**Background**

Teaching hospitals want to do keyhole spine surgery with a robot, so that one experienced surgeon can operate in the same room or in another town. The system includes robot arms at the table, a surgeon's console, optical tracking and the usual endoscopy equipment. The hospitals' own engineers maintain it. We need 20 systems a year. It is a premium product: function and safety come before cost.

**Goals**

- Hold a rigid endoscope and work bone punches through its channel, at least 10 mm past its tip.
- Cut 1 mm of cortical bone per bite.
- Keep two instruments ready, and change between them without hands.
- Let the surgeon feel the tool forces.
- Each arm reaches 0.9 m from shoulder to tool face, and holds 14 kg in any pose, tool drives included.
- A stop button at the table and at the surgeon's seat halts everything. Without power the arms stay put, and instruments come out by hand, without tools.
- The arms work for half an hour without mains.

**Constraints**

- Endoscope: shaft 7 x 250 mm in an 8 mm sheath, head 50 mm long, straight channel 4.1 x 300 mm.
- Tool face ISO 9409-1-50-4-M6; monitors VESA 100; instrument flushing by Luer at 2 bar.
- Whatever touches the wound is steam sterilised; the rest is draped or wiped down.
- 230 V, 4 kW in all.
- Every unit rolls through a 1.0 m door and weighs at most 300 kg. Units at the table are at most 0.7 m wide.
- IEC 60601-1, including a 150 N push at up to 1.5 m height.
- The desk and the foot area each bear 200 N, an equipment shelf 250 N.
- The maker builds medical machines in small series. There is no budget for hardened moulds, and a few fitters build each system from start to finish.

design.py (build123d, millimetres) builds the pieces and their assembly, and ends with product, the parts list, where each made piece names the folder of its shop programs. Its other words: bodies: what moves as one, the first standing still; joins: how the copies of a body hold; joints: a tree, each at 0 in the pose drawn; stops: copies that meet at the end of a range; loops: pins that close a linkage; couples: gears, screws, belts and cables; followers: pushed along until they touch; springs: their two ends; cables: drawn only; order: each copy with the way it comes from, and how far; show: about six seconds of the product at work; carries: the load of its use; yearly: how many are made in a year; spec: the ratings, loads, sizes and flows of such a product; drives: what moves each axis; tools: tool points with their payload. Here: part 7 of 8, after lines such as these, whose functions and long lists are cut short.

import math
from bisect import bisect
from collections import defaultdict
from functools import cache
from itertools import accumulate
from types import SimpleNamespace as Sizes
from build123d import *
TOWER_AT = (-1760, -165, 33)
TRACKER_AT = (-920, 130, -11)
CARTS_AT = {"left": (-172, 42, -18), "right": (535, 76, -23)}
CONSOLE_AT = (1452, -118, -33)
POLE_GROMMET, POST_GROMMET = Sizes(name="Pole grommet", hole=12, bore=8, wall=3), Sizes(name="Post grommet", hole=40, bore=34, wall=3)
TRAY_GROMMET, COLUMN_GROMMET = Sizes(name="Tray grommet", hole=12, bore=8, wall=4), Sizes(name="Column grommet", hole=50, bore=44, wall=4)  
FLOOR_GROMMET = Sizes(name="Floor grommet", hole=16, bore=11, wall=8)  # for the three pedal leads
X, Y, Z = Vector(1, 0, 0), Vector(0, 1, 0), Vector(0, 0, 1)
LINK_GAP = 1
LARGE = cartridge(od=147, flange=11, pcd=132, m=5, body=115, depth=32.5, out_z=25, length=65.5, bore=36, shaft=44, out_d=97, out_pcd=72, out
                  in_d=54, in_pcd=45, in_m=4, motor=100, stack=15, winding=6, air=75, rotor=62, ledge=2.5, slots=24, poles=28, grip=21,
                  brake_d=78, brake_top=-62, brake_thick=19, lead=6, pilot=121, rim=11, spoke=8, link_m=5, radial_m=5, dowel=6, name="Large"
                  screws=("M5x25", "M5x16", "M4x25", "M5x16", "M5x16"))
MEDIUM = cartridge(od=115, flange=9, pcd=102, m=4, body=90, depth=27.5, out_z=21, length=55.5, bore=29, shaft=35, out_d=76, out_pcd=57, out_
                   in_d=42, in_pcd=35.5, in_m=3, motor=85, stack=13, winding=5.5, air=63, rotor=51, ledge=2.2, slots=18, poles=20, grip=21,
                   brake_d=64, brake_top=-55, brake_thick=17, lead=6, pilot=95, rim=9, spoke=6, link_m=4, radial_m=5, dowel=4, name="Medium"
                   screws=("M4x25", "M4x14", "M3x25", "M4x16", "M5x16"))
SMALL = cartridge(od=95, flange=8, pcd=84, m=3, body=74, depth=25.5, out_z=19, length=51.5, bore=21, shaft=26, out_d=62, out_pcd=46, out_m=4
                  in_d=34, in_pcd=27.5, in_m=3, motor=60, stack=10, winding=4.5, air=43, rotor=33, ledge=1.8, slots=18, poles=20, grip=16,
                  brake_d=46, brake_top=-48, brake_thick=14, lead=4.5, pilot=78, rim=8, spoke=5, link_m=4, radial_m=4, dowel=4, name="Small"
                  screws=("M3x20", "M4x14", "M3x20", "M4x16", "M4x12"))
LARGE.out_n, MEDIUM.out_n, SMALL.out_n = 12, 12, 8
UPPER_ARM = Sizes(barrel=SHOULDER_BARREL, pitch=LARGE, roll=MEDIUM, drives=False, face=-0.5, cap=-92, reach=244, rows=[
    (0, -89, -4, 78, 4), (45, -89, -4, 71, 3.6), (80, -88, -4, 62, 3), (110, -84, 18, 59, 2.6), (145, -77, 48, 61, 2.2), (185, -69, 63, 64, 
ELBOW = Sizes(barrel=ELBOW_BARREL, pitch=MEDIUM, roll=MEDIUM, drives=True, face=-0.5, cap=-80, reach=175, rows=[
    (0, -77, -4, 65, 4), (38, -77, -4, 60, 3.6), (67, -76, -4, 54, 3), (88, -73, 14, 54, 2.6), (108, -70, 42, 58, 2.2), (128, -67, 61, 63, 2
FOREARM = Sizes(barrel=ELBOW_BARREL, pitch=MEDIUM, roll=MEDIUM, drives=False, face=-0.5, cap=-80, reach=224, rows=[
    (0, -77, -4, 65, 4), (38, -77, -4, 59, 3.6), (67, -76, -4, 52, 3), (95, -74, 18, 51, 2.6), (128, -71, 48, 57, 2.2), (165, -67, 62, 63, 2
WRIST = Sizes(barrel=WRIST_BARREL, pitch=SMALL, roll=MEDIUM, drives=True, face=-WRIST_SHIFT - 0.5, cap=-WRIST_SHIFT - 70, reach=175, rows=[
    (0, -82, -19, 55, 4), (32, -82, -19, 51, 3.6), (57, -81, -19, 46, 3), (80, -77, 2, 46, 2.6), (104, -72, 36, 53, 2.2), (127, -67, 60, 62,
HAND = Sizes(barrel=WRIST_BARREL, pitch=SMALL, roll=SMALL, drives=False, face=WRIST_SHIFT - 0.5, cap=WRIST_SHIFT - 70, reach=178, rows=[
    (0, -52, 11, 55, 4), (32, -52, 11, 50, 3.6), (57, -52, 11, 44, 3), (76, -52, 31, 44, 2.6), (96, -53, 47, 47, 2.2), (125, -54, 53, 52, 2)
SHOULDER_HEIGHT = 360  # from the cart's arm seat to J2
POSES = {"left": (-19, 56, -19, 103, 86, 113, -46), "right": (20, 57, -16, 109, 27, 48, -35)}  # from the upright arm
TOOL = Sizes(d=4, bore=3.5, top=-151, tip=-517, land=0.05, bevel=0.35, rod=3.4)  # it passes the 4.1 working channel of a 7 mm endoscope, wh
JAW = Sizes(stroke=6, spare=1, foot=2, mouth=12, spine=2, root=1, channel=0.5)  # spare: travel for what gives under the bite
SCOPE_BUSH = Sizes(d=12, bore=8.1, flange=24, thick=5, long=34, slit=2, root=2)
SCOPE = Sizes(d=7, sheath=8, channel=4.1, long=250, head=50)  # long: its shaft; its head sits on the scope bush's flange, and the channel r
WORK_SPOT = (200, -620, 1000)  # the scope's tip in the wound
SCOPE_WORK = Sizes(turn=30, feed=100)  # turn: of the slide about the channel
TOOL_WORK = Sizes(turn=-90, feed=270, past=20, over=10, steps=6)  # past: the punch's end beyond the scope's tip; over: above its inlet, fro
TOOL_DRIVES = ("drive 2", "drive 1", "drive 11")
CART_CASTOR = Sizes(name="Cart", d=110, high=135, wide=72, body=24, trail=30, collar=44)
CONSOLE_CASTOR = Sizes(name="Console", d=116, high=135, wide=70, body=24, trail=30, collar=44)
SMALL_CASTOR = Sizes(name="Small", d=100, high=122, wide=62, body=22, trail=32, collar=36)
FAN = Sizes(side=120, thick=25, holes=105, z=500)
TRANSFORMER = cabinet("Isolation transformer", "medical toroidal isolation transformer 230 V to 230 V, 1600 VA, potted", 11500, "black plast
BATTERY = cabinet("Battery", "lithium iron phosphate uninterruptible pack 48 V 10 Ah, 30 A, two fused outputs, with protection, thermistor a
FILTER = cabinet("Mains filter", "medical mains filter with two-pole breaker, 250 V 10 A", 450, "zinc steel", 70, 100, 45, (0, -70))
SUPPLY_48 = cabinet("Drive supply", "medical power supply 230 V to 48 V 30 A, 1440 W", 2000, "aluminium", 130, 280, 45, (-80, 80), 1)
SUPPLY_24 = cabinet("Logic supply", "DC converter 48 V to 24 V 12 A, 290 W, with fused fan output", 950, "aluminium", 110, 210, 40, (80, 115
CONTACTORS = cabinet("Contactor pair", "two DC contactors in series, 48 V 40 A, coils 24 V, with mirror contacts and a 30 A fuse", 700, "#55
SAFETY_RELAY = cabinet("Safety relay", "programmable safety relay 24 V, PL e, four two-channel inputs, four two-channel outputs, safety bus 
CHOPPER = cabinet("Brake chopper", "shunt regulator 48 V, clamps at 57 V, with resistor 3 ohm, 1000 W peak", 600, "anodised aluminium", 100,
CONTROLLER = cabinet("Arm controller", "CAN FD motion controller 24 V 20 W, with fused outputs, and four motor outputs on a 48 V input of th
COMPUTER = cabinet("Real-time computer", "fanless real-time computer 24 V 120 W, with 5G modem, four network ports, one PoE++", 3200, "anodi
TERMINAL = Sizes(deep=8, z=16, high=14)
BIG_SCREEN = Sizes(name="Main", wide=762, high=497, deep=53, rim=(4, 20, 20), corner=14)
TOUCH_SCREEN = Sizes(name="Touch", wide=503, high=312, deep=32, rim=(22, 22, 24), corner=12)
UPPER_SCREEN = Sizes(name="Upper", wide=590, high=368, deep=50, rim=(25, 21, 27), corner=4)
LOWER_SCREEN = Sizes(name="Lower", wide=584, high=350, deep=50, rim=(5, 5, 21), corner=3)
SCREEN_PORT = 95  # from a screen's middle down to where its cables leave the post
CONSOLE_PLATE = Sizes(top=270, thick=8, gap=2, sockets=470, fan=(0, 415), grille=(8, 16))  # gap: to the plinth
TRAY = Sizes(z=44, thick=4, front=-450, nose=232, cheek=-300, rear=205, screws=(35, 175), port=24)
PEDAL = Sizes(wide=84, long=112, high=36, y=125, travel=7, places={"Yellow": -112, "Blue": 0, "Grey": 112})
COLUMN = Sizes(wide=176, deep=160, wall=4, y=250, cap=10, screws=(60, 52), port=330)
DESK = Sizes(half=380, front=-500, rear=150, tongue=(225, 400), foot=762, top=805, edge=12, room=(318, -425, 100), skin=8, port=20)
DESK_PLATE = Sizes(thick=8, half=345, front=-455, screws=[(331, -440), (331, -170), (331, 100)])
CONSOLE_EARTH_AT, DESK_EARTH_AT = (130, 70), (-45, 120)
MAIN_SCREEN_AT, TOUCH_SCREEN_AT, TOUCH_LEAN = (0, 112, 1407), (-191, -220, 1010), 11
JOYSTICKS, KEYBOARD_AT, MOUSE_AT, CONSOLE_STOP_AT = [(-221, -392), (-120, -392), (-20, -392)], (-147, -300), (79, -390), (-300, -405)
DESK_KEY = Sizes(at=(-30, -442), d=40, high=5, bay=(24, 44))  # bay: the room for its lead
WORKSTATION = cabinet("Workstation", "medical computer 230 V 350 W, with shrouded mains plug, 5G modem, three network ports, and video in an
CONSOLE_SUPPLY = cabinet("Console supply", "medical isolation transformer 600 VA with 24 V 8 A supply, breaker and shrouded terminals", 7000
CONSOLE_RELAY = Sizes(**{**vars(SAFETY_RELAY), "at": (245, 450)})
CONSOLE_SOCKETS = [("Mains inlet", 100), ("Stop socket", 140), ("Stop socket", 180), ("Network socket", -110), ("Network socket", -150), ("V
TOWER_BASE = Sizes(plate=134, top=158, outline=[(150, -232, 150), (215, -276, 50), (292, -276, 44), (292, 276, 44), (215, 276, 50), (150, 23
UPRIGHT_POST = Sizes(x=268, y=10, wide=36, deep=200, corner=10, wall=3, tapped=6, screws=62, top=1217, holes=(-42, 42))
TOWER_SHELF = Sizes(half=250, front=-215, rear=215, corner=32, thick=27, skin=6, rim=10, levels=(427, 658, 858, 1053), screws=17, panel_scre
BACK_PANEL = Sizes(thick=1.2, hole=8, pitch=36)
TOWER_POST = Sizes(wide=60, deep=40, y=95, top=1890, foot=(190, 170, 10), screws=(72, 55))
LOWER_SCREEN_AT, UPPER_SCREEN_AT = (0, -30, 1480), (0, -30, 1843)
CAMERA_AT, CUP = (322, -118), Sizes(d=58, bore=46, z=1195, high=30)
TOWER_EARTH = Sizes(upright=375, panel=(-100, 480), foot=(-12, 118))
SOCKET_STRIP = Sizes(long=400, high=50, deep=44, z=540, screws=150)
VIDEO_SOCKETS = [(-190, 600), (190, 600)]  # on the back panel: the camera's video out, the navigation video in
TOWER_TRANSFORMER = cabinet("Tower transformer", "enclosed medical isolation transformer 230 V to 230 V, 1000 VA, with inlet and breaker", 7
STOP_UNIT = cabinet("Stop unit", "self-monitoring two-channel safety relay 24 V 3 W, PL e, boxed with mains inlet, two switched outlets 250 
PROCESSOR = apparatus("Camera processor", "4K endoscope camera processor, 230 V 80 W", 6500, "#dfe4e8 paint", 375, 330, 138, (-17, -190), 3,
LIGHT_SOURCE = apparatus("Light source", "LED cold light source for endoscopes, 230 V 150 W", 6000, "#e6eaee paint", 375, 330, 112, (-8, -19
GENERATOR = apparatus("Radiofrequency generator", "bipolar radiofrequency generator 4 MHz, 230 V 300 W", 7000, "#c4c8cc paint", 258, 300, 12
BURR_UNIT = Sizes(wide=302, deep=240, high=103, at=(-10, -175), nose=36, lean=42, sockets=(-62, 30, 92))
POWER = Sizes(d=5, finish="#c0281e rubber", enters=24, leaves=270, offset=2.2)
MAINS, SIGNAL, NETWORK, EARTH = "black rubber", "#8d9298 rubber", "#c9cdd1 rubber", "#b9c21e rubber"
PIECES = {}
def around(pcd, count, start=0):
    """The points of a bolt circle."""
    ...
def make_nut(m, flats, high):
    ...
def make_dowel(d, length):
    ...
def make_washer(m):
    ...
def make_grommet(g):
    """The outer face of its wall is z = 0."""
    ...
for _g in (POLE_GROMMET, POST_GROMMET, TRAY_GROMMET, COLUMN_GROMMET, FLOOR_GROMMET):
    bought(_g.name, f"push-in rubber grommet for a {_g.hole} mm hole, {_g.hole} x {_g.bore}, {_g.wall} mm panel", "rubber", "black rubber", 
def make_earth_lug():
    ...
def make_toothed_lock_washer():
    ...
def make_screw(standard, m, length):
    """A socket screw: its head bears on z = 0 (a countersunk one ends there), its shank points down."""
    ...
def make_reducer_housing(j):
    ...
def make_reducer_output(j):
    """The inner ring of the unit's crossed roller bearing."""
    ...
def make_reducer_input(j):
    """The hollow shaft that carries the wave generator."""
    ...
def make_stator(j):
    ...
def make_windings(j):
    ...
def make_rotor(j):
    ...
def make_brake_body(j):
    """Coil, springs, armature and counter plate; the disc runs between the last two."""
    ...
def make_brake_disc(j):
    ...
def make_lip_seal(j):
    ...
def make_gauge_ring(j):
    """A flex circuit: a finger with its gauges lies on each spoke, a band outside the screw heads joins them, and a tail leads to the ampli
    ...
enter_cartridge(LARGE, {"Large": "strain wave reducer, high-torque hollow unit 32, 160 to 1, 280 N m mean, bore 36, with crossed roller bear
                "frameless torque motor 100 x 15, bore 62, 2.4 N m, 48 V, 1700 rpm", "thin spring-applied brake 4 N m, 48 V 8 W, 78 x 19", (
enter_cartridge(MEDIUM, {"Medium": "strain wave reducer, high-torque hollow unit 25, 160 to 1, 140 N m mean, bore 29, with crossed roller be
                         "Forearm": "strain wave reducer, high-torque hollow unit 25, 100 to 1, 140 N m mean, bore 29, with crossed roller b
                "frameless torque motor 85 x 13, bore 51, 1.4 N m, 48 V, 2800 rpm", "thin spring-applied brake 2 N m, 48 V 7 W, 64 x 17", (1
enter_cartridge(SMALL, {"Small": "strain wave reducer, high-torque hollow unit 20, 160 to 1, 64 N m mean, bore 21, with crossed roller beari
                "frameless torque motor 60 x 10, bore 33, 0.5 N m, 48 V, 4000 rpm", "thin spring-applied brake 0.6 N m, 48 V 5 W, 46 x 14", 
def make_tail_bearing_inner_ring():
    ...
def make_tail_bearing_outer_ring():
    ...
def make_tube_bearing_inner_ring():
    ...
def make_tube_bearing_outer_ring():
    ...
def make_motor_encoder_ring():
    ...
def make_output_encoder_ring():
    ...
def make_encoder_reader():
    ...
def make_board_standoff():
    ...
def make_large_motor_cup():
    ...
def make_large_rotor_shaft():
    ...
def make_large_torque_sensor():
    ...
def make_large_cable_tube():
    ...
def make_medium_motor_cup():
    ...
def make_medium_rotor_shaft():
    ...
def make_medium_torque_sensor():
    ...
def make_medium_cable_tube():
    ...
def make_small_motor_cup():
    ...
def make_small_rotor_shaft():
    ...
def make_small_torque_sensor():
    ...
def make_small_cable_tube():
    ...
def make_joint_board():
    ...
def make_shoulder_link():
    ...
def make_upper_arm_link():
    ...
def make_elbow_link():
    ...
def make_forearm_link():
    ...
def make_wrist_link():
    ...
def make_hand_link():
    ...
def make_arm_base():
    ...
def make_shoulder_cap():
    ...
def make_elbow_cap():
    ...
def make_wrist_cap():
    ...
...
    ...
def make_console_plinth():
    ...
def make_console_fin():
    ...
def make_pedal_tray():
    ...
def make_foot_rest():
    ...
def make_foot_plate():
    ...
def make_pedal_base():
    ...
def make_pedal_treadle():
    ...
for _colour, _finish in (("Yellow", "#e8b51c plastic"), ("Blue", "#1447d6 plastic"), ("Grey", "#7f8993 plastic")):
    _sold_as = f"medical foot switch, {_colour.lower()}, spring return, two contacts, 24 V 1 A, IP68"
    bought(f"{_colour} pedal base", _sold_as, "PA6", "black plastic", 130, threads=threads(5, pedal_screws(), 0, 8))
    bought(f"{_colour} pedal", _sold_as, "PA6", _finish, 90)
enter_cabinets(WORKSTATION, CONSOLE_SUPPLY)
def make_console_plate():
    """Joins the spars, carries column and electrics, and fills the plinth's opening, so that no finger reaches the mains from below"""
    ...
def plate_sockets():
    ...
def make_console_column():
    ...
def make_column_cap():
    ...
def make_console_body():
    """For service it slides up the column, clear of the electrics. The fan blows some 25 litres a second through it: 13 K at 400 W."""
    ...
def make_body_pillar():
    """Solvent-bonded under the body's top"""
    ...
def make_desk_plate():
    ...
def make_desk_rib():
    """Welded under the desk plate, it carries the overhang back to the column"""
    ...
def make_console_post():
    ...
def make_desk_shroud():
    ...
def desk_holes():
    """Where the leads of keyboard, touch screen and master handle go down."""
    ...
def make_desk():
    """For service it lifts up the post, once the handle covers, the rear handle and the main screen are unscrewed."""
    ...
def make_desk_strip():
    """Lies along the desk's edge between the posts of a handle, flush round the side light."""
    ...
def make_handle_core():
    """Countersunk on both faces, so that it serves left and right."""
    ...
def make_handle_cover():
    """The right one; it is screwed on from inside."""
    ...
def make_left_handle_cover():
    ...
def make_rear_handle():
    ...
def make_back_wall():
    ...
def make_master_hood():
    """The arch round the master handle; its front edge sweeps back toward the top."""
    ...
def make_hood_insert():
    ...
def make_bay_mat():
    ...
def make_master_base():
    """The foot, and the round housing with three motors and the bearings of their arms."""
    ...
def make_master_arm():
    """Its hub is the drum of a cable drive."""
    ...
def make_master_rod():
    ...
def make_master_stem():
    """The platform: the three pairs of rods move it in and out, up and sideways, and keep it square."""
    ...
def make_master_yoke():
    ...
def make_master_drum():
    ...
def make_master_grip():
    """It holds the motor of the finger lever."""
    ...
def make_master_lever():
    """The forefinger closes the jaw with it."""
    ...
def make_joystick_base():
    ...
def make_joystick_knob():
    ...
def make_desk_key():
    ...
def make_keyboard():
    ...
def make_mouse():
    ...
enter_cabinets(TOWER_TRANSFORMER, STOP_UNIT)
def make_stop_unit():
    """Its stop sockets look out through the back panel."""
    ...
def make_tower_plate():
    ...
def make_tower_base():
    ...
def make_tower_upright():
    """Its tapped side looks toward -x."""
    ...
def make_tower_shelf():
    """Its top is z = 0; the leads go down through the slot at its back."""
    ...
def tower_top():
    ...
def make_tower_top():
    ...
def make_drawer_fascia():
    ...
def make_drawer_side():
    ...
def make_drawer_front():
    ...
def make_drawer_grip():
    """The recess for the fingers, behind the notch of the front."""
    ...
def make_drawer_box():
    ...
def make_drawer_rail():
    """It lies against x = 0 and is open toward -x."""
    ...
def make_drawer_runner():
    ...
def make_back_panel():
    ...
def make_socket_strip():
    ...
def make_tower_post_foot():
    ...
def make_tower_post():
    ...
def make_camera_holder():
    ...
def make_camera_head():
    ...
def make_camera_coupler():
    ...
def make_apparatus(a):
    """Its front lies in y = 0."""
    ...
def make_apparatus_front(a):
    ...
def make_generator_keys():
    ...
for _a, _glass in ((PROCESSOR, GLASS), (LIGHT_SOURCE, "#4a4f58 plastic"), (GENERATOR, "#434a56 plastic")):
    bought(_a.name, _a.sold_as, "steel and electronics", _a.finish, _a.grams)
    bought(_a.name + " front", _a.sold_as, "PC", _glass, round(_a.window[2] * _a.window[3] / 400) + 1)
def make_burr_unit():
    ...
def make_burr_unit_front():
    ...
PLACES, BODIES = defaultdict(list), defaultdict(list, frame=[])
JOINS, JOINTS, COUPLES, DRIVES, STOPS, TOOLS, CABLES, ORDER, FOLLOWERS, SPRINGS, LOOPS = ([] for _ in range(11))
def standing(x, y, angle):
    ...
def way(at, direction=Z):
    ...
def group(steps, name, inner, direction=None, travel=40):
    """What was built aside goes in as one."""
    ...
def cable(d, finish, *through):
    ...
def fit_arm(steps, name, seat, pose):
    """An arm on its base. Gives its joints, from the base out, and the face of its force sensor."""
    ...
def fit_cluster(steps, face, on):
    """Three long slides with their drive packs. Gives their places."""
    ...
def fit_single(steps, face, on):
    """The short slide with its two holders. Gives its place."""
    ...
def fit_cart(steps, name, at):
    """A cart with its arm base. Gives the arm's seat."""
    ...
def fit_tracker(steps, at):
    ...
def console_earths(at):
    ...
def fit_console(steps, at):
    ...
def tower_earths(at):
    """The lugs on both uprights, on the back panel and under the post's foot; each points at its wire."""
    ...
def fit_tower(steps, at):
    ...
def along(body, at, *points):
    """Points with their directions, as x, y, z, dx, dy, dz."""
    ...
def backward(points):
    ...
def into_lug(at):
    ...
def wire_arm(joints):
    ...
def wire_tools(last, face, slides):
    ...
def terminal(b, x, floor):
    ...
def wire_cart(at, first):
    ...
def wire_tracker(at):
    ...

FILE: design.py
def wire_console(at):
    def run(*points):
        return along("frame", at, *points)

    def leaving(b, x):
        return (*terminal(b, x, CONSOLE_PLATE.top), 0, -1, 0)

    def arriving(b, x):
        """Over the top of a box, and down to its terminals."""
        (u, v, z), top = terminal(b, x, CONSOLE_PLATE.top), CONSOLE_PLATE.top + b.high + 20
        return run((u, v + 10, top, 0, -1, 0), (u, v - 22, z + 22, 0, 0, -1), (u, v, z, 0, 1, 0))

    def next_lane():
        """A place of its own for each cable in the column's grommet."""
        return lanes.pop()

    def up_column(b, x, y):
        (u, v), wall = next_lane(), COLUMN.y - COLUMN.deep / 2
        port, ahead = COLUMN.port + v, (b.at[0] / 2 + x / 2, 62, COLUMN.port - 20 + v, -b.at[0], 0, 40)
        start = from_relay(x) + run((140, 110, port + 40, -1, -0.5, -0.5)) if b is CONSOLE_RELAY else run(leaving(b, x), ahead)
        return start + run((u, wall - 25, port, 0, 1, 0), (u, wall + 6, port, 0, 1, 0), (u, y - v / 2, port + 70, 0, 0, 1), (u, y - v / 2, DESK.foot, 0, 0, 1)), u, v

    def from_relay(x):
        """Up behind the console's supply, and forward over it."""
        (u, v, z), top = terminal(CONSOLE_RELAY, x, CONSOLE_PLATE.top), CONSOLE_PLATE.top + CONSOLE_SUPPLY.high + 35
        return run((u, v, z, 0, -1, 0), (u, v - 14, z + 14, 0, 0, 1), (u, v - 14, top - 25, 0, 0, 1), (u, v - 40, top, 0, -1, 0), (u - 30, 150, top, -0.4, -1, 0))

    def to_desk(d, finish, b, x, *end):
        way_up, u, v = up_column(b, x, COLUMN.y - 48)
        cable(d, finish, *way_up, *run((u, COLUMN.y - 68, room - v / 2, 0, -1, 0), (u, DESK.room[2] - 5, room - v / 2, 0, -1, 0), *end))

    lanes = [(7 * i, 7 * k) for k in (-1.5, -0.5, 0.5, 1.5) for i in range(-2, 3)]
    room, screen, over = DESK.foot + DESK_PLATE.thick + 13, MAIN_SCREEN_AT[2] - SCREEN_PORT, CONSOLE_PLATE.top + WORKSTATION.high + 20
    cable(6, MAINS, *run(leaving(CONSOLE_SUPPLY, -10), (140, 50, 300, -1, 0, 0), (-140, 50, 300, -1, 0, 0), (*terminal(WORKSTATION, 0, CONSOLE_PLATE.top), 0, 1, 0)))
    for (name, _), (x, y), n in zip(CONSOLE_SOCKETS, plate_sockets(), range(len(CONSOLE_SOCKETS))):
        start = (x, y, CONSOLE_PLATE.top + 14, 0, 0, 1)
        if name == "Stop socket":
            u, v, z = terminal(CONSOLE_RELAY, 6 * n - 28, CONSOLE_PLATE.top)
            cable(5, SIGNAL, *run(start, (x, y - 22, z + 22, 0, -1, 0), (u - 40, v - 6, z + 4 * n, 0.5, -1, 0), (u - 16, v - 17, z, 1, 0, 0), (u, v, z, 0, 1, 0)))
        else:
            b, u = (CONSOLE_SUPPLY, 50) if name == "Mains inlet" else (WORKSTATION, 10 - 10 * n)
            cable(6 if b is CONSOLE_SUPPLY else 5, {"Mains inlet": MAINS, "Network socket": NETWORK}.get(name, SIGNAL), *run(start, (x, y, over - 30, 0, 0, 1), (x, y - 40, over, 0, -1, 0)), *arriving(b, u))
    cable(3, POWER.finish, *from_relay(20), *arriving(CONSOLE_SUPPLY, 35))
    cable(4, NETWORK, *from_relay(14), *run((0, 140, over + 15, -1, 0, 0), (-120, 135, over + 10, -1, 0, 0)), *arriving(WORKSTATION, -8))
    x, y = CONSOLE_PLATE.fan
    for finish, k in ((POWER.finish, 1.5), (MAINS, -1.5)):
        z = CONSOLE_PLATE.top + 12 + k
        cable(2, finish, *run((x + FAN.side / 2, y - 40, z, 1, 0, 0), (102, y - 75, z, 0, -1, 0), (102, 130, z, 0, -1, 0), (118, 100, z + 2, 1, 0, 0), (*terminal(CONSOLE_SUPPLY, -66, CONSOLE_PLATE.top + k), 0, 1, 0)))
    for finish, b, x, k in ((MAINS, CONSOLE_SUPPLY, -45, 4), (SIGNAL, WORKSTATION, 78, -4)):
        cable(6, finish, *up_column(b, x, COLUMN.y + 4)[0], *run((k, COLUMN.y + 4, screen - 28, 0, 0, 1), (k, COLUMN.y - 24, screen, 0, -1, 0), (k, MAIN_SCREEN_AT[1] + BIG_SCREEN.deep, screen, 0, -1, 0)))
    on_plate, on_desk = console_earths(at)
    cable(3, EARTH, *run(leaving(CONSOLE_SUPPLY, 10), (CONSOLE_SUPPLY.at[0], CONSOLE_EARTH_AT[1] + 10, CONSOLE_PLATE.top + 8, -1, -1, 0)), *into_lug(on_plate))
    way_up, u, _ = up_column(CONSOLE_SUPPLY, -30, COLUMN.y - 48)
    cable(3, EARTH, *way_up, *run((u, COLUMN.y - 68, room, 0, -1, 0)), *into_lug(on_desk))
    for n, ((x, y), k) in enumerate(zip(desk_holes(), (-13, -20, -35))):
        for d, finish, b, u, aside in [(3, SIGNAL, WORKSTATION, 10 + 4 * n, -3), (4, POWER.finish, CONSOLE_SUPPLY, -62 + 5 * n, 3)][:1 + (n > 0)]:
            to_desk(d, finish, b, u, (x - math.copysign(18, x), y + aside, room, x, 0, 0), (x, y + aside, room + 16, 0, 0, 1), (x + aside, y + k, DESK.top + 14, 0, k, 8))
    for n, (x, y) in enumerate(JOYSTICKS):
        to_desk(3, SIGNAL, WORKSTATION, 22 + 4 * n, (x, y + 9.5, room, 0, -1, 0))
    for k in (-1, 1):
        to_desk(3, SIGNAL, CONSOLE_RELAY, 3 * k, (CONSOLE_STOP_AT[0] + 2 * k, CONSOLE_STOP_AT[1] + 9.3, room, 0, -1, 0))
        to_desk(4, SIGNAL, WORKSTATION, 40 + 3 * k, (k * (DESK.room[0] - 40), 0, room, k, 0, 0), (k * DESK.half, 0, room, k, 0, 0))
    x, y = DESK_KEY.at
    to_desk(3, SIGNAL, WORKSTATION, 34, (x, y + 90, room - 6, 0, -1, 0), (x, y + 18, room - 6, 0, -1, 0), (x, y, DESK.top - DESK.skin, 0, 0, 1), (x, y, DESK.top, 0, 0, 1))
    for n, ((colour, x), (i, k)) in enumerate(zip(PEDAL.places.items(), around(FLOOR_GROMMET.bore / 2, 3, 150))):
        z, (u, v), port = TRAY.z + TRAY.port, next_lane(), COLUMN.y - COLUMN.deep / 2
        to_column = run((x, PEDAL.y + PEDAL.long / 2 - 6, z, 0, 1, 0), (x, TRAY.rear + 4, z, 0, 1, 0), (i, COLUMN.y + k, CONSOLE_PLATE.top - 30, 0, 0, 1), (i, COLUMN.y + k, CONSOLE_PLATE.top + 10, 0, 0, 1),
                        (u, COLUMN.y - 50, COLUMN.port + v, 0, -1, 0), (u, port - 10, COLUMN.port + v, 0, -1, 0))
        if colour == "Grey":
            cable(4, MAINS, *to_column, *backward(from_relay(8) + run((140, 110, COLUMN.port + v + 40, -1, -0.5, -0.5))))
        else:
            cable(4, MAINS, *to_column, *run((-110, 70, 305, -1, 0, 0), (*terminal(WORKSTATION, 55 + 5 * n, CONSOLE_PLATE.top), 0, 1, 0)))


def wire_tower(at):
    def run(*points):
        return along("frame", at, *points)

    def socket(a):
        return a.at[0] + a.socket[0], a.at[1] - 4, TOWER_SHELF.levels[a.shelf] + a.socket[1]

    port, outlets, levels = TOWER_SHELF.port[2], TOWER_SHELF.rear - SOCKET_STRIP.deep + 12, TOWER_SHELF.levels
    cable(6, MAINS, *run((*socket(PROCESSOR), 0, -1, 0), (125, -245, 1080, 0.3, 0, -1), (230, -240, 640, 0.3, 0.2, -1), (305, -190, 600, 0.2, 1, 0.6), (CAMERA_AT[0], CAMERA_AT[1], 900, 0, 0, 1), (*CAMERA_AT, CUP.z - 11, 0, 0, 1)))
    cable(11, "#93a7c9 rubber", *run((*socket(LIGHT_SOURCE), 0, -1, 0), (128, -250, 870, 0.2, 0, -1), (130, -250, 590, 0, 0, -1), (205, -240, 468, 1, 0.2, 0), (282, -200, 640, 0.1, 0.1, 1),
                                     (CAMERA_AT[0], CAMERA_AT[1] - 62, CUP.z + 10, 0, 0, 1), (CAMERA_AT[0], CAMERA_AT[1] - CUP.bore / 2 + 1, CUP.z + 50, 0, 1, 0)))
    x, y = BURR_UNIT.at[0] + BURR_UNIT.sockets[2], BURR_UNIT.at[1]
    cable(5, MAINS, *run((x, y - 4, levels[0] + 17, 0, -1, 0), (x + 50, y - 32, levels[0] + 4, 1, 0, 0), (265, y - 10, levels[0] + 4, 1, 0.5, 0), (300, 60, levels[0] - 60, 0, 1, 0.2), (288, 100, levels[0] + 60, -0.3, 0, 1)))
    boxes = [(a.at[1] + a.deep, levels[a.shelf] + 60) for a in (GENERATOR, LIGHT_SOURCE, PROCESSOR)]
    for n, (y, z) in enumerate(boxes[1:], 1):
        x, u = -140 + 56 * n, -55 + 14 * n
        cable(6, MAINS, *run((x, outlets, SOCKET_STRIP.z, 0, -1, 0), (x, outlets - 38, SOCKET_STRIP.z + 28, 0, 0, 1), (u, port, levels[1] - 15, 0, 0, 1), (u, port, z - 28, 0, 0, 1), (u, y, z, 0, -1, 0)))
    x, y, z = STOP_UNIT.at[0] - STOP_UNIT.deep / 2 - TERMINAL.deep, TOWER_SHELF.rear - TERMINAL.z, STOP_UNIT.at[1]
    rear, high = boxes[0]
    cable(6, MAINS, *run((28, outlets, SOCKET_STRIP.z, 0, -1, 0), (28, outlets - 38, SOCKET_STRIP.z - 28, 0, 0, -1), (x, y, z + 18, 1, 0, 0)))
    cable(6, MAINS, *run((x, y, z - 18, -1, 0, 0), (28, BURR_UNIT.at[1] + BURR_UNIT.deep, levels[0] + 30, 0, -1, 0)))
    cable(6, MAINS, *run((x, y, z, -1, 0, 0), (50, outlets - 53, SOCKET_STRIP.z - 20, 0, 0, 1), (15, port, levels[1] - 15, 0, 0, 1), (15, port, high - 28, 0, 0, 1), (15, rear, high, 0, -1, 0)))
    for n, (screen, (_, y, z)) in enumerate(((LOWER_SCREEN, LOWER_SCREEN_AT), (UPPER_SCREEN, UPPER_SCREEN_AT))):
        x, u, top, out = 84 + 56 * n, 7 * n - 3.5, UPRIGHT_POST.top, z - SCREEN_PORT
        rise = [(u, TOWER_POST.y + 6, top + 6, 0, -0.2, 1), (u, TOWER_POST.y + 6, top + 60, 0, 0, 1), (u, TOWER_POST.y + 6, out - 21, 0, 0, 1), (u, TOWER_POST.y - 15, out, 0, -1, 0), (u, y + screen.deep, out, 0, -1, 0)]
        cable(6, MAINS, *run((x, outlets, SOCKET_STRIP.z, 0, -1, 0), (x, outlets - 38, SOCKET_STRIP.z + 28, 0, 0, 1), (40 + u, port, levels[1] - 15, 0, 0, 1), (40 + u, port, top - 45, 0, 0, 1),
                             (u + 10, port - 45, top - 14, -0.3, -1, 0), *rise))
    cable(5, SIGNAL, *run((0, boxes[2][0], top - 70, 0, 1, 0), (0, port - 12, top - 42, 0, 0, 1), (0, port - 45, top - 14, 0, -1, 0), (-4, TOWER_POST.y + 2, top + 12, 0, 0, 1), (-4, TOWER_POST.y + 2, out - 17, 0, 0, 1),
                          (-4, TOWER_POST.y - 15, out, 0, -1, 0), (-4, y + screen.deep, out, 0, -1, 0)))
    (x0, z0), (x1, z1), inside, low = *VIDEO_SOCKETS, TOWER_SHELF.rear + BACK_PANEL.thick - 22, LOWER_SCREEN_AT[2] - SCREEN_PORT
    cable(5, SIGNAL, *run((x0, inside, z0, 0, -1, 0), (x0 + 25, port - 15, z0, 1, 0, 0), (-8, port + 6, levels[1] - 15, 0, 0, 1), (-8, port + 6, top - 105, 0, 0, 1), (-8, boxes[2][0], top - 80, 0, -1, 0)))
    cable(5, SIGNAL, *run((x1, inside, z1, 0, -1, 0), (x1 - 25, port - 15, z1, -1, 0, 0), (58, port, levels[1] - 15, 0, 0, 1), (58, port, top - 45, 0, 0, 1), (16, port - 45, top - 14, -0.4, -1, 0),
                          (11, TOWER_POST.y + 4, top + 12, 0, 0, 1), (11, TOWER_POST.y + 4, low - 19, 0, 0, 1), (8, TOWER_POST.y - 15, low, 0, -1, 0), (8, LOWER_SCREEN_AT[1] + LOWER_SCREEN.deep, low, 0, -1, 0)))
    x, y, z = terminal(TOWER_TRANSFORMER, 0, 0)
    cable(7, MAINS, *run((x, -y, SMALL_CASTOR.high - z, 0, 1, 0), (x, TOWER_SHELF.rear + 32, TOWER_BASE.plate + 4, 0, 0, 1), (x, TOWER_SHELF.rear + 28, SOCKET_STRIP.z - 28, 0, 0, 1), (x, TOWER_SHELF.rear, SOCKET_STRIP.z, 0, -1, 0)))
    *on_uprights, on_panel, on_foot = tower_earths(at)
    stud, low = (TOWER_EARTH.panel[0], TOWER_SHELF.rear - 20, SOCKET_STRIP.z - SOCKET_STRIP.high / 2), TOWER_EARTH.upright
    cable(3, EARTH, *run((stud[0], TOWER_SHELF.rear - 2.1, stud[2], 0, 0, -1)), *into_lug(on_panel))
    for place, hand in zip(on_uprights, (1, -1)):
        cable(3, EARTH, *run((*stud, 0, 0, -1), (hand * 10 - 50, port, levels[0] + 15, 0, 0, -1), (hand * 10 - 50, port, levels[0] - 25, 0, 0, -1), (hand * 200, 120, low, hand, -1, 0)), *into_lug(place))
    cable(3, EARTH, *run((-65, stud[1], SOCKET_STRIP.z + SOCKET_STRIP.high / 2, 0, 0, 1), (-65, port, levels[1] - 15, 0, 0, 1), (-65, port, top - 70, 0, 0, 1), (TOWER_EARTH.foot[0] - 4, 141, top, 0, 0, 1),
                         (TOWER_EARTH.foot[0], 142, tower_top() - 12, 0, 0, 1)), into_lug(on_foot)[-1])


def arm_cart(steps, at, name):
    joints, face = fit_arm(steps, name, fit_cart(steps, name, at), POSES[name])
    slides = (fit_single if name == "left" else fit_cluster)(steps, face, joints[-1].moves)
    wire_arm(joints)
    wire_tools(joints[-1], face, slides)
    wire_cart(at, joints[0])


def roll_in(name, place, build, *more):
    """Each unit is built by itself, and then takes its place in the row."""
    steps, at = [], standing(*place)
    build(steps, at, *more)
    group(ORDER, name, steps, [0, 0, 1], 100)
    return at


# The five units
wire_tower(roll_in("tower", TOWER_AT, fit_tower))
wire_tracker(roll_in("tracker stand", TRACKER_AT, fit_tracker))
for _name, _place in CARTS_AT.items():
    roll_in(_name + " cart", _place, arm_cart, _name)
wire_console(roll_in("console", CONSOLE_AT, fit_console))


# ================================================================ At work: the poses of both arms follow from the axis of the scope's channel
def arm_pose(out):
    """The seven angles that bring J7's output to a place over the arm's seat, with the elbow up and J3 at 0."""
    upper, fore = UPPER_ARM.reach + LINK_GAP + ELBOW.reach, FOREARM.reach + LINK_GAP + WRIST.reach
    wrist = (out * Pos(0, 0, -HAND.reach)).position - SHOULDER_HEIGHT * Z
    j1 = math.degrees(math.atan2(-wrist.Y, -wrist.X))
    j2 = math.degrees(math.acos((wrist.length ** 2 + upper ** 2 - fore ** 2) / (2 * upper * wrist.length))) - wrist.get_angle(Z)
    j4 = math.degrees(math.acos((wrist.length ** 2 - upper ** 2 - fore ** 2) / (2 * upper * fore)))
    x, y, z = (Vector(way(Rot(0, j4 - j2, 0) * Rot(0, 0, -j1) * out, axis)) for axis in (X, Y, Z))
    return j1, j2, 0, j4, math.degrees(math.atan2(-z.Y, -z.X)), z.get_angle(Z), math.degrees(math.atan2(-y.Z, x.Z))


def arm_move(name, drawn, wanted):
    """The turns of an arm's joints that carry a place on its slides from where it is drawn to where it is wanted."""
    seat, out = (PLACES[piece][list(CARTS_AT).index(name)] for piece in ("Arm base", "Tool flange"))
    pose = arm_pose(seat.inverse() * wanted * drawn.inverse() * out)
    return {f"{name} J{n}": round(angle - parked, 3) for n, (angle, parked) in enumerate(zip(pose, POSES[name]), 1)}


def on_channel(drive, high):
    """The cluster's arm with one drive in line with the channel; with its carriage at the top, a punch ends so high over the scope's tip."""
    wanted = Pos(WORK_SPOT) * Pos(0, 0, high - TOOL.tip + JAW.stroke + JAW.foot) * Rot(0, 0, TOOL_WORK.turn)
    return arm_move("right", PLACES["Tool adapter"][TOOL_DRIVES.index(drive)], wanted)


OVER_INLET, IN_CHANNEL = SCOPE.long + SCOPE.head + TOOL_WORK.over, TOOL_WORK.feed - TOOL_WORK.past
AT_WORK = {"scope": arm_move("left", PLACES["Scope bush"][0], Pos(WORK_SPOT) * Pos(0, 0, SCOPE.long - SCOPE_BUSH.thick + SCOPE_WORK.feed) * Rot(0, 0, SCOPE_WORK.turn)),
           **{drive: on_channel(drive, IN_CHANNEL) for drive in TOOL_DRIVES}}
STAND_BY = on_channel("drive 2", OVER_INLET)  # the drive without a tool is over the scope, and both punches beside it


def bite(drive, roll):
    """The arm brings a punch over the inlet and lowers it straight into the channel; the slide feeds it through, it bites, and it leaves the same way."""
    line = [on_channel(drive, OVER_INLET + (IN_CHANNEL - OVER_INLET) * k / TOOL_WORK.steps) for k in range(TOOL_WORK.steps)] + [AT_WORK[drive]]
    feeds = {f"{drive} feed": TOOL_WORK.feed, f"{drive} roll": roll, "master arm 1": 30, "master arm 2": 12, "master arm 3": 22, "master twist": 60, "master yaw": 20, "master pitch": 25}
    shuts = {f"{drive} jaw": JAW.stroke, "master pinch": 25, "yellow pedal": PEDAL.travel}
    return [
        {"move": line[0], "seconds": 0.3},
        *[{"move": pose, "seconds": 0.04, "steady": True} for pose in line[1:]],
        {"move": feeds, "seconds": 0.5},
        {"move": shuts, "seconds": 0.3},
        {"move": dict.fromkeys(feeds, 0), "seconds": 0.4},
        *[{"move": pose, "seconds": 0.04, "steady": True} for pose in reversed(line[:-1])],
        {"move": dict.fromkeys(shuts, 0), "seconds": 0.1},
    ]


def copies(name, piece):
    return [place * piece for place in PLACES[name]]


if __name__ == "__main__":
    assembly = Compound(children=[
        *copies("Tower plate", make_tower_plate()),  # Tower plate
        *copies("Tower base", make_tower_base()),  # Tower base
        *copies("Tower upright", make_tower_upright()),  # Tower upright
        *copies("Small castor stem", make_castor_stem(SMALL_CASTOR)),  # Small castor stem
        *copies("Small castor fork", make_castor_fork(SMALL_CASTOR)),  # Small castor fork
        *copies("Small castor wheels", make_castor_wheels(SMALL_CASTOR)),  # Small castor wheels
        *copies("Small castor caps", make_castor_caps(SMALL_CASTOR)),  # Small castor caps
        *copies("Drawer side", make_drawer_side()),  # Drawer side
        *copies("Drawer rail", make_drawer_rail()),  # Drawer rail
        *copies("Drawer runner", make_drawer_runner()),  # Drawer runner
        *copies("Drawer front", make_drawer_front()),  # Drawer front
        *copies("Drawer box", make_drawer_box()),  # Drawer box
        *copies("Drawer grip", make_drawer_grip()),  # Drawer grip
        *copies("Drawer fascia", make_drawer_fascia()),  # Drawer fascia
        *copies("Earth lug", make_earth_lug()),  # Earth lug
        *copies("Toothed lock washer", make_toothed_lock_washer()),  # Toothed lock washer
        *copies("Tower shelf", make_tower_shelf()),  # Tower shelf
        *copies("Tower top", make_tower_top()),  # Tower top
        *copies("Large washer M8", make_washer(8)),  # Large washer M8
        *copies("Back panel", make_back_panel()),  # Back panel
        *copies("Socket strip", make_socket_strip()),  # Socket strip
        *copies("Stop unit", make_stop_unit()),  # Stop unit
        *copies("Nut M4", make_nut(4, 7, 3.2)),  # Nut M4
        *copies("Tower post foot", make_tower_post_foot()),  # Tower post foot
        *copies("Tower post", make_tower_post()),  # Tower post
        *copies("Rivet nut", make_rivet_nut()),  # Rivet nut
        *copies("Post grommet", make_grommet(POST_GROMMET)),  # Post grommet
        *copies("Screen bracket", make_screen_bracket()),  # Screen bracket
        *copies("Lower screen", make_screen_case(LOWER_SCREEN)),  # Lower screen
        *copies("Lower screen glass", make_screen_glass(LOWER_SCREEN)),  # Lower screen glass
        *copies("Upper screen", make_screen_case(UPPER_SCREEN)),  # Upper screen
        *copies("Upper screen glass", make_screen_glass(UPPER_SCREEN)),  # Upper screen glass
        *copies("Camera holder", make_camera_holder()),  # Camera holder
        *copies("Camera head", make_camera_head()),  # Camera head
        *copies("Camera coupler", make_camera_coupler()),  # Camera coupler
        *copies("Camera processor", make_apparatus(PROCESSOR)),  # Camera processor
        *copies("Camera processor front", make_apparatus_front(PROCESSOR)),  # Camera processor front
        *copies("Light source", make_apparatus(LIGHT_SOURCE)),  # Light source
        *copies("Light source front", make_apparatus_front(LIGHT_SOURCE)),  # Light source front
        *copies("Radiofrequency generator", make_apparatus(GENERATOR)),  # Radiofrequency generator
        *copies("Radiofrequency generator front", make_apparatus_front(GENERATOR)),  # Radiofrequency generator front
        *copies("Generator keys", make_generator_keys()),  # Generator keys
        *copies("Burr unit", make_burr_unit()),  # Burr unit
        *copies("Burr unit front", make_burr_unit_front()),  # Burr unit front
        *copies("Stand plate", make_stand_plate()),  # Stand plate
        *copies("Stand pole", make_stand_pole()),  # Stand pole
        *copies("Pedestal plate", make_pedestal_plate()),  # Pedestal plate
        *copies("Pole plug", make_pole_plug()),  # Pole plug
        *copies("Pole grommet", make_pole_grommet()),  # Pole grommet

        *copies("Pedestal", make_pedestal()),  # Pedestal
        *copies("Network socket", make_inlet()),  # Network socket
        *copies("Stop socket", make_inlet()),  # Stop socket
        *copies("Video socket", make_inlet()),  # Video socket
        *copies("Stand skirt", make_stand_skirt()),  # Stand skirt
        *copies("Stand cover", make_stand_cover()),  # Stand cover
        *copies("Stand neck", make_stand_neck()),  # Stand neck
        *copies("Stand deck", make_stand_deck()),  # Stand deck
        *copies("Stand liner", make_stand_liner()),  # Stand liner
        *copies("Large washer M6", make_washer(6)),  # Large washer M6
        *copies("Head arm", make_head_arm()),  # Head arm
        *copies("Tilt head base", make_tilt_head_base()),  # Tilt head base
        *copies("Tilt head plate", make_tilt_head_plate()),  # Tilt head plate
        *copies("Tilt stop pin", make_tilt_stop_pin()),  # Tilt stop pin
        *copies("Tracker cradle", make_tracker_cradle()),  # Tracker cradle
        *copies("Tracker handle", make_tracker_handle()),  # Tracker handle
        *copies("Tracker", make_tracker()),  # Tracker
        *copies("Tracker windows", make_tracker_windows()),  # Tracker windows
        *copies("Tracker fascia", make_tracker_fascia()),  # Tracker fascia
        *copies("Chassis plate", make_chassis_plate()),  # Chassis plate
        *copies("Frame post", make_frame_post()),  # Frame post
        *copies("Arm plate", make_arm_plate()),  # Arm plate
        *copies("Ballast plate", make_ballast_plate()),  # Ballast plate
        *copies("Foot actuator", make_foot_actuator()),  # Foot actuator
        *copies("Foot rod", make_foot_rod()),  # Foot rod
        *copies("Foot screw", make_foot_screw()),  # Foot screw
        *copies("Foot pad", make_foot_pad()),  # Foot pad
        *copies("Cart skirt", make_cart_skirt()),  # Cart skirt
        *copies("Right base cover", make_right_base_cover()),  # Right base cover
        *copies("Left base cover", make_left_base_cover()),  # Left base cover
        *copies("Cart castor stem", make_castor_stem(CART_CASTOR)),  # Cart castor stem
        *copies("Cart castor fork", make_castor_fork(CART_CASTOR)),  # Cart castor fork
        *copies("Cart castor wheels", make_castor_wheels(CART_CASTOR)),  # Cart castor wheels
        *copies("Cart castor caps", make_castor_caps(CART_CASTOR)),  # Cart castor caps
        *copies("Cart castor guard", make_castor_guard(CART_CASTOR)),  # Cart castor guard
        *copies("Dowel pin 8x20", make_dowel(8, 20)),  # Dowel pin 8x20
        *copies("Arm base", make_arm_base()),  # Arm base
        *copies("Cart deck", make_cart_deck()),  # Cart deck
        *copies("Cart liner", make_cart_liner()),  # Cart liner
        *copies("Stop switch", make_stop_switch()),  # Stop switch
        *copies("Stop mushroom", make_stop_mushroom()),  # Stop mushroom
        *copies("Stop nut", make_stop_nut()),  # Stop nut
        *copies("Deck seal", make_deck_seal()),  # Deck seal
        *copies("Seam seal", make_seam_seal()),  # Seam seal
        *copies("Inlet hood", make_inlet_hood()),  # Inlet hood
        *copies("Shelf shim", make_shelf_shim()),  # Shelf shim
        *copies("Radio pod", make_radio_pod()),  # Radio pod
        *copies("Push button", make_push_button()),  # Push button
        *copies("Status panel", make_status_panel()),  # Status panel
        *copies("Deck post", make_deck_post()),  # Deck post
        *copies("Cart shelf", make_cart_shelf()),  # Cart shelf
        *copies("Clinch nut", make_clinch_nut()),  # Clinch nut
        *copies("Isolation transformer", make_cabinet(TRANSFORMER)),  # Isolation transformer
        *copies("Battery", make_cabinet(BATTERY)),  # Battery
        *copies("Mains filter", make_cabinet(FILTER)),  # Mains filter
        *copies("Drive supply", make_cabinet(SUPPLY_48)),  # Drive supply
        *copies("Logic supply", make_cabinet(SUPPLY_24)),  # Logic supply
        *copies("Contactor pair", make_cabinet(CONTACTORS)),  # Contactor pair
        *copies("Safety relay", make_cabinet(SAFETY_RELAY)),  # Safety relay
        *copies("Brake chopper", make_cabinet(CHOPPER)),  # Brake chopper
        *copies("Tower transformer", make_cabinet(TOWER_TRANSFORMER)),  # Tower transformer
        *copies("Arm controller", make_cabinet(CONTROLLER)),  # Arm controller
        *copies("Real-time computer", make_cabinet(COMPUTER)),  # Real-time computer
        *copies("Fan plate", make_fan_plate()),  # Fan plate
        *copies("Fan frame", make_fan_frame()),  # Fan frame
        *copies("Fan rotor", make_fan_rotor()),  # Fan rotor
        *copies("Front shell", make_front_shell()),  # Front shell
        *copies("Shell boss", make_shell_boss()),  # Shell boss
        *copies("Front band", make_front_band()),  # Front band
        *copies("Light bar", make_light_bar()),  # Light bar
        *copies("Right shell", make_right_shell()),  # Right shell
        *copies("Side light", make_side_light()),  # Side light
        *copies("Mains inlet", make_inlet()),  # Mains inlet
        *copies("Nut M3", make_nut(3, 5.5, 2.4)),  # Nut M3
        *copies("Left shell", make_left_shell()),  # Left shell
        *copies("Large reducer housing", make_reducer_housing(LARGE)),  # Large reducer housing
        *copies("Large reducer output", make_reducer_output(LARGE)),  # Large reducer output
        *copies("Large reducer input", make_reducer_input(LARGE)),  # Large reducer input
        *copies("Large rotor shaft", make_large_rotor_shaft()),  # Large rotor shaft
        *copies("Large rotor", make_rotor(LARGE)),  # Large rotor
        *copies("Tube bearing outer ring", make_tube_bearing_outer_ring()),  # Tube bearing outer ring
        *copies("Tube bearing inner ring", make_tube_bearing_inner_ring()),  # Tube bearing inner ring
        *copies("Large motor cup", make_large_motor_cup()),  # Large motor cup
        *copies("Tail bearing outer ring", make_tail_bearing_outer_ring()),  # Tail bearing outer ring
        *copies("Tail bearing inner ring", make_tail_bearing_inner_ring()),  # Tail bearing inner ring
        *copies("Large brake", make_brake_body(LARGE)),  # Large brake
        *copies("Large brake disc", make_brake_disc(LARGE)),  # Large brake disc
        *copies("Large stator", make_stator(LARGE)),  # Large stator
        *copies("Large windings", make_windings(LARGE)),  # Large windings
        *copies("Large lip seal", make_lip_seal(LARGE)),  # Large lip seal
        *copies("Motor encoder ring", make_motor_encoder_ring()),  # Motor encoder ring
        *copies("Large cable tube", make_large_cable_tube()),  # Large cable tube
        *copies("Output encoder ring", make_output_encoder_ring()),  # Output encoder ring
        *copies("Encoder reader", make_encoder_reader()),  # Encoder reader
        *copies("Board standoff", make_board_standoff()),  # Board standoff
        *copies("Joint board", make_joint_board()),  # Joint board
        *copies("Large torque sensor", make_large_torque_sensor()),  # Large torque sensor
        *copies("Large gauge ring", make_gauge_ring(LARGE)),  # Large gauge ring
        *copies("Shoulder link", make_shoulder_link()),  # Shoulder link
        *copies("Dowel pin 6x12", make_dowel(6, 12)),  # Dowel pin 6x12
        *copies("Upper arm link", make_upper_arm_link()),  # Upper arm link
        *copies("Medium reducer housing", make_reducer_housing(MEDIUM)),  # Medium reducer housing
        *copies("Medium reducer output", make_reducer_output(MEDIUM)),  # Medium reducer output
        *copies("Medium reducer input", make_reducer_input(MEDIUM)),  # Medium reducer input
        *copies("Medium rotor shaft", make_medium_rotor_shaft()),  # Medium rotor shaft
        *copies("Medium rotor", make_rotor(MEDIUM)),  # Medium rotor
        *copies("Medium motor cup", make_medium_motor_cup()),  # Medium motor cup
        *copies("Medium brake", make_brake_body(MEDIUM)),  # Medium brake
        *copies("Medium brake disc", make_brake_disc(MEDIUM)),  # Medium brake disc
        *copies("Medium stator", make_stator(MEDIUM)),  # Medium stator
        *copies("Medium windings", make_windings(MEDIUM)),  # Medium windings
        *copies("Medium lip seal", make_lip_seal(MEDIUM)),  # Medium lip seal
        *copies("Medium cable tube", make_medium_cable_tube()),  # Medium cable tube
        *copies("Medium torque sensor", make_medium_torque_sensor()),  # Medium torque sensor
        *copies("Medium gauge ring", make_gauge_ring(MEDIUM)),  # Medium gauge ring
        *copies("Elbow link", make_elbow_link()),  # Elbow link
        *copies("Dowel pin 4x12", make_dowel(4, 12)),  # Dowel pin 4x12
        *copies("Dowel pin 4x10", make_dowel(4, 10)),  # Dowel pin 4x10
        *copies("Dowel pin 3x8", make_dowel(3, 8)),  # Dowel pin 3x8
        *copies("Forearm link", make_forearm_link()),  # Forearm link
        *copies("Forearm reducer housing", make_reducer_housing(MEDIUM)),  # Forearm reducer housing
        *copies("Forearm reducer output", make_reducer_output(MEDIUM)),  # Forearm reducer output
        *copies("Forearm reducer input", make_reducer_input(MEDIUM)),  # Forearm reducer input
        *copies("Wrist link", make_wrist_link()),  # Wrist link
        *copies("Small reducer housing", make_reducer_housing(SMALL)),  # Small reducer housing
        *copies("Small reducer output", make_reducer_output(SMALL)),  # Small reducer output
        *copies("Small reducer input", make_reducer_input(SMALL)),  # Small reducer input
        *copies("Small rotor shaft", make_small_rotor_shaft()),  # Small rotor shaft
        *copies("Small rotor", make_rotor(SMALL)),  # Small rotor
        *copies("Small motor cup", make_small_motor_cup()),  # Small motor cup
        *copies("Small brake", make_brake_body(SMALL)),  # Small brake
        *copies("Small brake disc", make_brake_disc(SMALL)),  # Small brake disc
        *copies("Small stator", make_stator(SMALL)),  # Small stator
        *copies("Small windings", make_windings(SMALL)),  # Small windings
        *copies("Small lip seal", make_lip_seal(SMALL)),  # Small lip seal
        *copies("Small cable tube", make_small_cable_tube()),  # Small cable tube
        *copies("Small torque sensor", make_small_torque_sensor()),  # Small torque sensor
        *copies("Small gauge ring", make_gauge_ring(SMALL)),  # Small gauge ring
        *copies("Hand link", make_hand_link()),  # Hand link
        *copies("Shoulder cap", make_shoulder_cap()),  # Shoulder cap
        *copies("Elbow cap", make_elbow_cap()),  # Elbow cap
        *copies("Wrist cap", make_wrist_cap()),  # Wrist cap
        *copies("Tool flange", make_tool_flange()),  # Tool flange
        *copies("Force sensor", make_force_sensor()),  # Force sensor
        *copies("Single bracket", make_single_bracket()),  # Single bracket
        *copies("Short slide plate", make_short_slide_plate()),  # Short slide plate
        *copies("Short rail", make_short_rail()),  # Short rail
        *copies("Short rail block", make_short_rail_block()),  # Short rail block
        *copies("Short ball screw", make_short_ball_screw()),  # Short ball screw
        *copies("Short ball nut", make_short_ball_nut()),  # Short ball nut
        *copies("Nut bracket", make_nut_bracket()),  # Nut bracket
        *copies("Cable trough", make_cable_trough()),  # Cable trough
        *copies("Cable clip", make_cable_clip()),  # Cable clip
        *copies("Lead saddle", make_lead_saddle()),  # Lead saddle
        *copies("Floating support", make_floating_support()),  # Floating support
        *copies("Floating support ring", make_floating_support_ring()),  # Floating support ring
        *copies("Fixed support", make_fixed_support()),  # Fixed support
        *copies("Fixed support ring", make_fixed_support_ring()),  # Fixed support ring
        *copies("Feed coupling", make_feed_coupling()),  # Feed coupling
        *copies("Motor bracket", make_motor_bracket()),  # Motor bracket
        *copies("Feed motor", make_feed_motor()),  # Feed motor
        *copies("Feed motor shaft", make_feed_motor_shaft()),  # Feed motor shaft
        *copies("Limit switch", make_limit_switch()),  # Limit switch
        *copies("Short standoff", make_short_standoff()),  # Short standoff
        *copies("Tool board", make_tool_board()),  # Tool board
        *copies("Upper holder", make_upper_holder()),  # Upper holder
        *copies("Lower holder", make_lower_holder()),  # Lower holder
        *copies("Holder tip", make_holder_tip()),  # Holder tip
        *copies("Guide tip", make_guide_tip()),  # Guide tip
        *copies("Scope bush", make_scope_bush()),  # Scope bush
        *copies("Guide bush", make_guide_bush()),  # Guide bush
        *copies("Thumb screw", make_thumb_screw()),  # Thumb screw
        *copies("Short slide housing", make_short_slide_housing()),  # Short slide housing
        *copies("Status light", make_status_light()),  # Status light
        *copies("Cluster bracket", make_cluster_bracket()),  # Cluster bracket
        *copies("Long slide plate", make_long_slide_plate()),  # Long slide plate
        *copies("Long rail", make_long_rail()),  # Long rail
        *copies("Long rail block", make_long_rail_block()),  # Long rail block
        *copies("Long ball screw", make_long_ball_screw()),  # Long ball screw
        *copies("Long ball nut", make_long_ball_nut()),  # Long ball nut
        *copies("Gear block", make_gear_block()),  # Gear block
        *copies("Spindle bearing outer ring", make_spindle_bearing_outer_ring()),  # Spindle bearing outer ring
        *copies("Spindle bearing inner ring", make_spindle_bearing_inner_ring()),  # Spindle bearing inner ring
        *copies("Spindle", make_spindle()),  # Spindle
        *copies("Tool adapter", make_tool_adapter()),  # Tool adapter
        *copies("Push pin", make_push_pin()),  # Push pin
        *copies("Push pin seal", make_push_pin_seal()),  # Push pin seal
        *copies("Latch body", make_latch_body()),  # Latch body
        *copies("Latch pin", make_latch_pin()),  # Latch pin
        *copies("Punch slider", make_punch_slider()),  # Punch slider
        *copies("Rod anchor", make_rod_anchor()),  # Rod anchor
        *copies("Anchor screw", make_anchor_screw()),  # Anchor screw
        *copies("Flush port", make_flush_port()),  # Flush port
        *copies("Jaw spring", make_jaw_spring()),  # Jaw spring
        *copies("Motor deck", make_motor_deck()),  # Motor deck
        *copies("Roll motor", make_roll_motor()),  # Roll motor
        *copies("Roll motor shaft", make_roll_motor_shaft()),  # Roll motor shaft
        *copies("Jaw drive", make_jaw_drive()),  # Jaw drive
        *copies("Jaw drive rod", make_jaw_drive_rod()),  # Jaw drive rod
        *copies("Pinion", make_pinion()),  # Pinion
        *copies("Pack plate", make_pack_plate()),  # Pack plate
        *copies("Pack cover", make_pack_cover()),  # Pack cover
        *copies("Pack display", make_pack_display()),  # Pack display
        *copies("Nose key", make_nose_key()),  # Nose key
        *copies("Nose guard", make_nose_guard()),  # Nose guard
        *copies("Long slide housing", make_long_slide_housing()),  # Long slide housing
        *copies("Tool hub", make_tool_hub()),  # Tool hub
        *copies("Punch tube", make_punch_tube()),  # Punch tube
        *copies("Punch rod", make_punch_rod()),  # Punch rod
        *copies("Console plate", make_console_plate()),  # Console plate
        *copies("Console spar", make_console_spar()),  # Console spar
        *copies("Console column", make_console_column()),  # Console column
        *copies("Column cap", make_column_cap()),  # Column cap
        *copies("Column grommet", make_grommet(COLUMN_GROMMET)),  # Column grommet
        *copies("Floor grommet", make_grommet(FLOOR_GROMMET)),  # Floor grommet
        *copies("Workstation", make_cabinet(WORKSTATION)),  # Workstation
        *copies("Console supply", make_cabinet(CONSOLE_SUPPLY)),  # Console supply
        *copies("Pedal tray", make_pedal_tray()),  # Pedal tray
        *copies("Tray grommet", make_grommet(TRAY_GROMMET)),  # Tray grommet
        *copies("Foot rest", make_foot_rest()),  # Foot rest
        *copies("Foot plate", make_foot_plate()),  # Foot plate
        *copies("Yellow pedal base", make_pedal_base()),  # Yellow pedal base
        *copies("Yellow pedal", make_pedal_treadle()),  # Yellow pedal
        *copies("Blue pedal base", make_pedal_base()),  # Blue pedal base
        *copies("Blue pedal", make_pedal_treadle()),  # Blue pedal
        *copies("Grey pedal base", make_pedal_base()),  # Grey pedal base
        *copies("Grey pedal", make_pedal_treadle()),  # Grey pedal
        *copies("Console skirt", make_console_skirt()),  # Console skirt
        *copies("Console plinth", make_console_plinth()),  # Console plinth
        *copies("Lower leg cover", make_lower_leg_cover()),  # Lower leg cover
        *copies("Upper leg cover", make_upper_leg_cover()),  # Upper leg cover
        *copies("Console fin", make_console_fin()),  # Console fin
        *copies("Console castor stem", make_castor_stem(CONSOLE_CASTOR)),  # Console castor stem
        *copies("Console castor fork", make_castor_fork(CONSOLE_CASTOR)),  # Console castor fork
        *copies("Console castor wheels", make_castor_wheels(CONSOLE_CASTOR)),  # Console castor wheels
        *copies("Console castor caps", make_castor_caps(CONSOLE_CASTOR)),  # Console castor caps
        *copies("Console body", make_console_body()),  # Console body
        *copies("Body pillar", make_body_pillar()),  # Body pillar
        *copies("Desk plate", make_desk_plate()),  # Desk plate
        *copies("Console post", make_console_post()),  # Console post
        *copies("Desk rib", make_desk_rib()),  # Desk rib
        *copies("Desk shroud", make_desk_shroud()),  # Desk shroud
        *copies("Desk", make_desk()),  # Desk
        *copies("Back wall", make_back_wall()),  # Back wall
        *copies("Bay mat", make_bay_mat()),  # Bay mat
        *copies("Master base", make_master_base()),  # Master base
        *copies("Master arm", make_master_arm()),  # Master arm
        *copies("Master rod", make_master_rod()),  # Master rod
        *copies("Master yoke", make_master_yoke()),  # Master yoke
        *copies("Master drum", make_master_drum()),  # Master drum
        *copies("Master lever", make_master_lever()),  # Master lever
        *copies("Master stem", make_master_stem()),  # Master stem
        *copies("Master grip", make_master_grip()),  # Master grip
        *copies("Master hood", make_master_hood()),  # Master hood
        *copies("Hood insert", make_hood_insert()),  # Hood insert
        *copies("Touch screen stand", make_touch_screen_stand()),  # Touch screen stand
        *copies("Touch screen", make_screen_case(TOUCH_SCREEN)),  # Touch screen
        *copies("Touch screen glass", make_screen_glass(TOUCH_SCREEN)),  # Touch screen glass
        *copies("Joystick base", make_joystick_base()),  # Joystick base
        *copies("Joystick knob", make_joystick_knob()),  # Joystick knob
        *copies("Handle core", make_handle_core()),  # Handle core
        *copies("Rear handle", make_rear_handle()),  # Rear handle
        *copies("Handle cover", make_handle_cover()),  # Handle cover
        *copies("Left handle cover", make_left_handle_cover()),  # Left handle cover
        *copies("Desk strip", make_desk_strip()),  # Desk strip
        *copies("Main screen", make_screen_case(BIG_SCREEN)),  # Main screen
        *copies("Main screen glass", make_screen_glass(BIG_SCREEN)),  # Main screen glass
        *copies("Camera bar", make_camera_bar()),  # Camera bar
        *copies("Keyboard", make_keyboard()),  # Keyboard
        *copies("Mouse", make_mouse()),  # Mouse
        *copies("Desk key", make_desk_key()),  # Desk key
        *copies("Button screw M2.5x6", make_screw("ISO7380", 2.5, 6)),  # Button screw M2.5x6
        *copies("Button screw M3x8", make_screw("ISO7380", 3, 8)),  # Button screw M3x8
        *copies("Button screw M3x10", make_screw("ISO7380", 3, 10)),  # Button screw M3x10
        *copies("Button screw M4x6", make_screw("ISO7380", 4, 6)),  # Button screw M4x6
        *copies("Button screw M4x8", make_screw("ISO7380", 4, 8)),  # Button screw M4x8
        *copies("Button screw M4x10", make_screw("ISO7380", 4, 10)),  # Button screw M4x10
        *copies("Button screw M5x10", make_screw("ISO7380", 5, 10)),  # Button screw M5x10
        *copies("Button screw M5x12", make_screw("ISO7380", 5, 12)),  # Button screw M5x12
        *copies("Button screw M5x16", make_screw("ISO7380", 5, 16)),  # Button screw M5x16
        *copies("Button screw M5x40", make_screw("ISO7380", 5, 40)),  # Button screw M5x40
        *copies("Button screw M6x20", make_screw("ISO7380", 6, 20)),  # Button screw M6x20
        *copies("Button screw M6x25", make_screw("ISO7380", 6, 25)),  # Button screw M6x25
        *copies("Cap screw M2x6", make_screw("ISO4762", 2, 6)),  # Cap screw M2x6
        *copies("Cap screw M2x8", make_screw("ISO4762", 2, 8)),  # Cap screw M2x8
        *copies("Cap screw M2x10", make_screw("ISO4762", 2, 10)),  # Cap screw M2x10
        *copies("Cap screw M3x5", make_screw("ISO4762", 3, 5)),  # Cap screw M3x5
        *copies("Cap screw M3x8", make_screw("ISO4762", 3, 8)),  # Cap screw M3x8
        *copies("Cap screw M3x10", make_screw("ISO4762", 3, 10)),  # Cap screw M3x10
        *copies("Cap screw M3x12", make_screw("ISO4762", 3, 12)),  # Cap screw M3x12
        *copies("Cap screw M3x20", make_screw("ISO4762", 3, 20)),  # Cap screw M3x20
        *copies("Cap screw M3x25", make_screw("ISO4762", 3, 25)),  # Cap screw M3x25
        *copies("Cap screw M3x35", make_screw("ISO4762", 3, 35)),  # Cap screw M3x35
        *copies("Cap screw M4x10", make_screw("ISO4762", 4, 10)),  # Cap screw M4x10
        *copies("Cap screw M4x12", make_screw("ISO4762", 4, 12)),  # Cap screw M4x12
        *copies("Cap screw M4x14", make_screw("ISO4762", 4, 14)),  # Cap screw M4x14
        *copies("Cap screw M4x20", make_screw("ISO4762", 4, 20)),  # Cap screw M4x20
        *copies("Cap screw M4x16", make_screw("ISO4762", 4, 16)),  # Cap screw M4x16
        *copies("Cap screw M4x25", make_screw("ISO4762", 4, 25)),  # Cap screw M4x25
        *copies("Cap screw M5x8", make_screw("ISO4762", 5, 8)),  # Cap screw M5x8
        *copies("Cap screw M5x10", make_screw("ISO4762", 5, 10)),  # Cap screw M5x10
        *copies("Cap screw M5x12", make_screw("ISO4762", 5, 12)),  # Cap screw M5x12
        *copies("Cap screw M5x16", make_screw("ISO4762", 5, 16)),  # Cap screw M5x16
        *copies("Cap screw M5x20", make_screw("ISO4762", 5, 20)),  # Cap screw M5x20
        *copies("Cap screw M5x25", make_screw("ISO4762", 5, 25)),  # Cap screw M5x25
        *copies("Cap screw M5x30", make_screw("ISO4762", 5, 30)),  # Cap screw M5x30
        *copies("Cap screw M5x40", make_screw("ISO4762", 5, 40)),  # Cap screw M5x40
        *copies("Cap screw M5x60", make_screw("ISO4762", 5, 60)),  # Cap screw M5x60
        *copies("Cap screw M6x16", make_screw("ISO4762", 6, 16)),  # Cap screw M6x16
        *copies("Cap screw M6x20", make_screw("ISO4762", 6, 20)),  # Cap screw M6x20
        *copies("Cap screw M6x65", make_screw("ISO4762", 6, 65)),  # Cap screw M6x65
        *copies("Cap screw M6x110", make_screw("ISO4762", 6, 110)),  # Cap screw M6x110
        *copies("Cap screw M8x20", make_screw("ISO4762", 8, 20)),  # Cap screw M8x20
        *copies("Cap screw M8x40", make_screw("ISO4762", 8, 40)),  # Cap screw M8x40
        *copies("Cap screw M8x55", make_screw("ISO4762", 8, 55)),  # Cap screw M8x55
        *copies("Cap screw M10x25", make_screw("ISO4762", 10, 25)),  # Cap screw M10x25
        *copies("Cap screw M10x55", make_screw("ISO4762", 10, 55)),  # Cap screw M10x55
        *copies("Cap screw M10x90", make_screw("ISO4762", 10, 90)),  # Cap screw M10x90
        *copies("Countersunk screw M4x12", make_screw("ISO10642", 4, 12)),  # Countersunk screw M4x12
        *copies("Countersunk screw M4x20", make_screw("ISO10642", 4, 20)),  # Countersunk screw M4x20
        *copies("Countersunk screw M5x16", make_screw("ISO10642", 5, 16)),  # Countersunk screw M5x16
        *copies("Countersunk screw M6x25", make_screw("ISO10642", 6, 25)),  # Countersunk screw M6x25
        *copies("Set screw M3x4", make_screw("ISO4026", 3, 4)),  # Set screw M3x4
        *copies("Set screw M3x5", make_screw("ISO4026", 3, 5)),  # Set screw M3x5
        *copies("Set screw M6x10", make_screw("ISO4026", 6, 10)),  # Set screw M6x10
    ])

product = {
    "name": "Orthopedic endoscopic surgical robot system",
    "yearly": 20,

    "pieces": PIECES,
    "bodies": dict(BODIES),
    "joins": JOINS,
    "joints": JOINTS,
    "stops": STOPS,
    "couples": COUPLES,
    "followers": FOLLOWERS,
    "springs": SPRINGS,
    "loops": LOOPS,
    "drives": DRIVES,
    "tools": TOOLS,
